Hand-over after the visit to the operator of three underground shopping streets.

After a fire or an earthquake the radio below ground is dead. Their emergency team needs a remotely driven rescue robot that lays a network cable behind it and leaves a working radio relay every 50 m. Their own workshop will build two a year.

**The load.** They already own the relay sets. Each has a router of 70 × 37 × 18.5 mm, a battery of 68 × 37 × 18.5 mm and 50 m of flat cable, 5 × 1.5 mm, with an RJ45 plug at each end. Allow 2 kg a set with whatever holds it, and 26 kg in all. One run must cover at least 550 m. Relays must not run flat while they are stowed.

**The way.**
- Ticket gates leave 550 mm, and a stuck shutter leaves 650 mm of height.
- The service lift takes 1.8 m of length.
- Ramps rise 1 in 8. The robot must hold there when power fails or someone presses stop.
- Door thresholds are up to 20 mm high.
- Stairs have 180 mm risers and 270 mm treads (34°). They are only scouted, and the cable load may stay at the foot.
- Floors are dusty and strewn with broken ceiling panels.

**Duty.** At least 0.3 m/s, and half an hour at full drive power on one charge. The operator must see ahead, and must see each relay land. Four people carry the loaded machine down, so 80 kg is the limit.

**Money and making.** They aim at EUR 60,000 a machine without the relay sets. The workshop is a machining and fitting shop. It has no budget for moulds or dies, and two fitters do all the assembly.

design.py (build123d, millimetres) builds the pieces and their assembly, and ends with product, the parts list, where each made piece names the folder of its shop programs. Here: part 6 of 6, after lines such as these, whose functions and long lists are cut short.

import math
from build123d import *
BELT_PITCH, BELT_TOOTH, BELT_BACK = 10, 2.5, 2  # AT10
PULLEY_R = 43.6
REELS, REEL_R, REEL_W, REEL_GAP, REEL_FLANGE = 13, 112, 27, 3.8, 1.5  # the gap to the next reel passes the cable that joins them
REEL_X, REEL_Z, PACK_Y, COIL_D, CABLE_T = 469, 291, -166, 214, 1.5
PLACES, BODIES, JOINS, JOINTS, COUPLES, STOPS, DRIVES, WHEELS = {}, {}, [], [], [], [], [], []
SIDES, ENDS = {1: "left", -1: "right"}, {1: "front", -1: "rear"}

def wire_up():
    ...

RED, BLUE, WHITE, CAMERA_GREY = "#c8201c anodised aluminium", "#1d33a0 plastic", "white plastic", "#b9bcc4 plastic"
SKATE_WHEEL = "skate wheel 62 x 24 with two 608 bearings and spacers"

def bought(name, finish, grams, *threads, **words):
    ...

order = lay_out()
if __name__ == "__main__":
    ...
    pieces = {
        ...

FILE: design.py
        "Skate wheel": bought(SKATE_WHEEL, "#f0468c plastic", 72, material="TPU"),
        "Wheel spacer": bought(SKATE_WHEEL, "steel", 16),
        "Relay router": bought("relay router, three wired ports and three radios, 7.4 V 3 W", WHITE, 130),
        "Relay battery": bought("lithium-ion pack 7.4 V 18 Wh, with protection board, thermistor, on-off switch and charging socket", "black plastic", 115),
        "Reed switch": bought("moulded reed switch, normally closed, opens at 1.5 mT, 30 V 1 A", "black plastic", 0.4),
        "Strain relief": bought("moulded strain relief for flat cable 5 x 1.5, holds 100 N", "black rubber", 0.6, material="rubber"),
        "Magnet": {"bought": "MAGNET 6x2"},
        "Cable coil": bought("flat category 5e cable 5 x 1.5, 50 m, with an RJ45 plug at each end, wound", "#4f8fd8 plastic", 820),
    }

    rolled = math.degrees(1 / (PULLEY_R + BELT_BACK))  # degrees of a track pulley for 1 mm of travel
    # The cable comes off the back of the first reel. The toothed belt ties the motor's encoder to the key bar, and the index sensor gives the hooks' angle once a turn. The controller pays out a little
    # more than the tracks travel; the conveyor runs a little faster than a full coil, and carries that slack out of the trailer. When the coil sensor sees the bare core the last layer is going: the
    # controller slows, counts off its turns and ejects, and drives on only when the drop sensor has seen the reel pass the sill.
    # Beyond 35 degrees of hitch yaw the drawbar comes into the sweep of the inner rear flipper. The controller steers within that while a rear flipper lies back, and past it holds those flippers forward.
    one_turn = math.pi * COIL_D
    flippers = [f"{end} {side} flipper" for end in ENDS.values() for side in SIDES.values()]
    product = {
        "name": "Cable-laying rescue robot",
        "yearly": 2,
        "pieces": pieces,
        "bodies": BODIES,
        "joins": JOINS,
        "joints": JOINTS,
        "stops": STOPS,
        "couples": COUPLES,
        "drives": DRIVES,
        "tools": [{"on": "Key bar-1", "at": [REEL_X, 0, REEL_Z], "payload_kg": 10}],
        "carries": [{"on": ["Roller tube-3", "Short roller tube-1"], "newtons": 255}],
        "rolls": {"along": [1, 0, 0], "wheels": WHEELS},
        # Rails: two packs in series give 29.6 V, 30 A through a red and a black lead of AWG 12 each, XT60 plugs and the main fuse, to the power board. Each pack is taken out and charged alone, on its own 16.8 V charger.
        #   The power board reads both packs' voltages and thermistors and sends them over the CAN bus; the controller stops the drives when either pack is low or hot, and the green lamp goes out.
        #   Drives, 29.6 V, 24 A: precharged, then through the contactor, whose coil the stop button breaks; a fuse and a lead for each motor board (tracks 20 A on a 23 A plug and two leads of AWG 12, the others 10 A on two contacts).
        #   Above 35 V the brake chopper puts the 10 ohm resistor across this rail: it takes 120 W, and the train gives 35 W down a 10 degree slope.
        #   The stop puts the resistor on as well, so that a train that runs downhill can't feed its own drives and keep their brakes lifted.
        #   Network, 29.6 V, 3 A: through the main switch, to the 12 V converter (60 V input) and across the hitch to the trailer's converter; the stop leaves it on.
        #   12 V, 3 A: computer, hub, router, lamps and the camera's 13 V supply; the trailer's converter feeds the lamp over the exit lane. Each motor board makes its own 12 V, 5 V and 3.3 V, and measures its current.
        # Motors: one black lead each, with phases (two contacts each), brake, Hall sensors and encoder. The front and the rear board each drive two flippers (1.7 A, limited to 2.6 A), the third
        #   both tracks (3.3 A, limited to 7.5 A), and lift their brakes, which fall in without power; the roof board drives reels (1 A) and ejector (0.7 A), limited to 1.4 A, by two white leads.
        # Inputs: each flipper's home sensor goes to its board, and the yaw sensor to the rear one; both limit sensors and the index, coil and drop sensors go to the roof board, the gyro to the computer by USB.
        #   The CAN bus runs from the computer through the four deck boards to the roof. The hub joins computer, camera and router; the rear camera hangs on the trailer's router, which powers it.
        #   Each reel has its own cells, switch, charging socket and router, and sleeps until its neighbour's magnet leaves its reed switch; the one that pays out reaches the trailer by radio, so the pack needs no slip ring.
        "cables": wire_up(),
        "order": order,  # screws in metal threads go in with medium thread locker; gears, lead screw and hitch pins are greased
        "show": [
            {"move": {"roll": one_turn, "left track": one_turn * rolled, "right track": one_turn * rolled, "reels": -360, **{f"reel {k}.turn": -360 for k in range(1, REELS)}, "camera pan": 60}, "seconds": 2.5, "steady": True},
            {"move": {"ejector": REEL_W, "camera pan": 170, "camera tilt": -20}, "seconds": 1.2},
            {"move": {"reel 1.slide": 500, "reel 1.turn": -360 - math.degrees(500 / REEL_R)}, "seconds": 1.5},
            {"move": {flippers[0]: 190, flippers[1]: 190, "camera pan": 0, "camera tilt": 30}, "seconds": 1.5},
            {"move": {flippers[0]: 0, flippers[1]: 0}, "seconds": 1},
            {"move": {flippers[2]: -130, flippers[3]: -130}, "seconds": 1},
            {"move": {flippers[2]: 0, flippers[3]: 0, "camera tilt": 0}, "seconds": 1},
        ],
        "spec": {"grams": 52000, "volts": 29.6},
    }
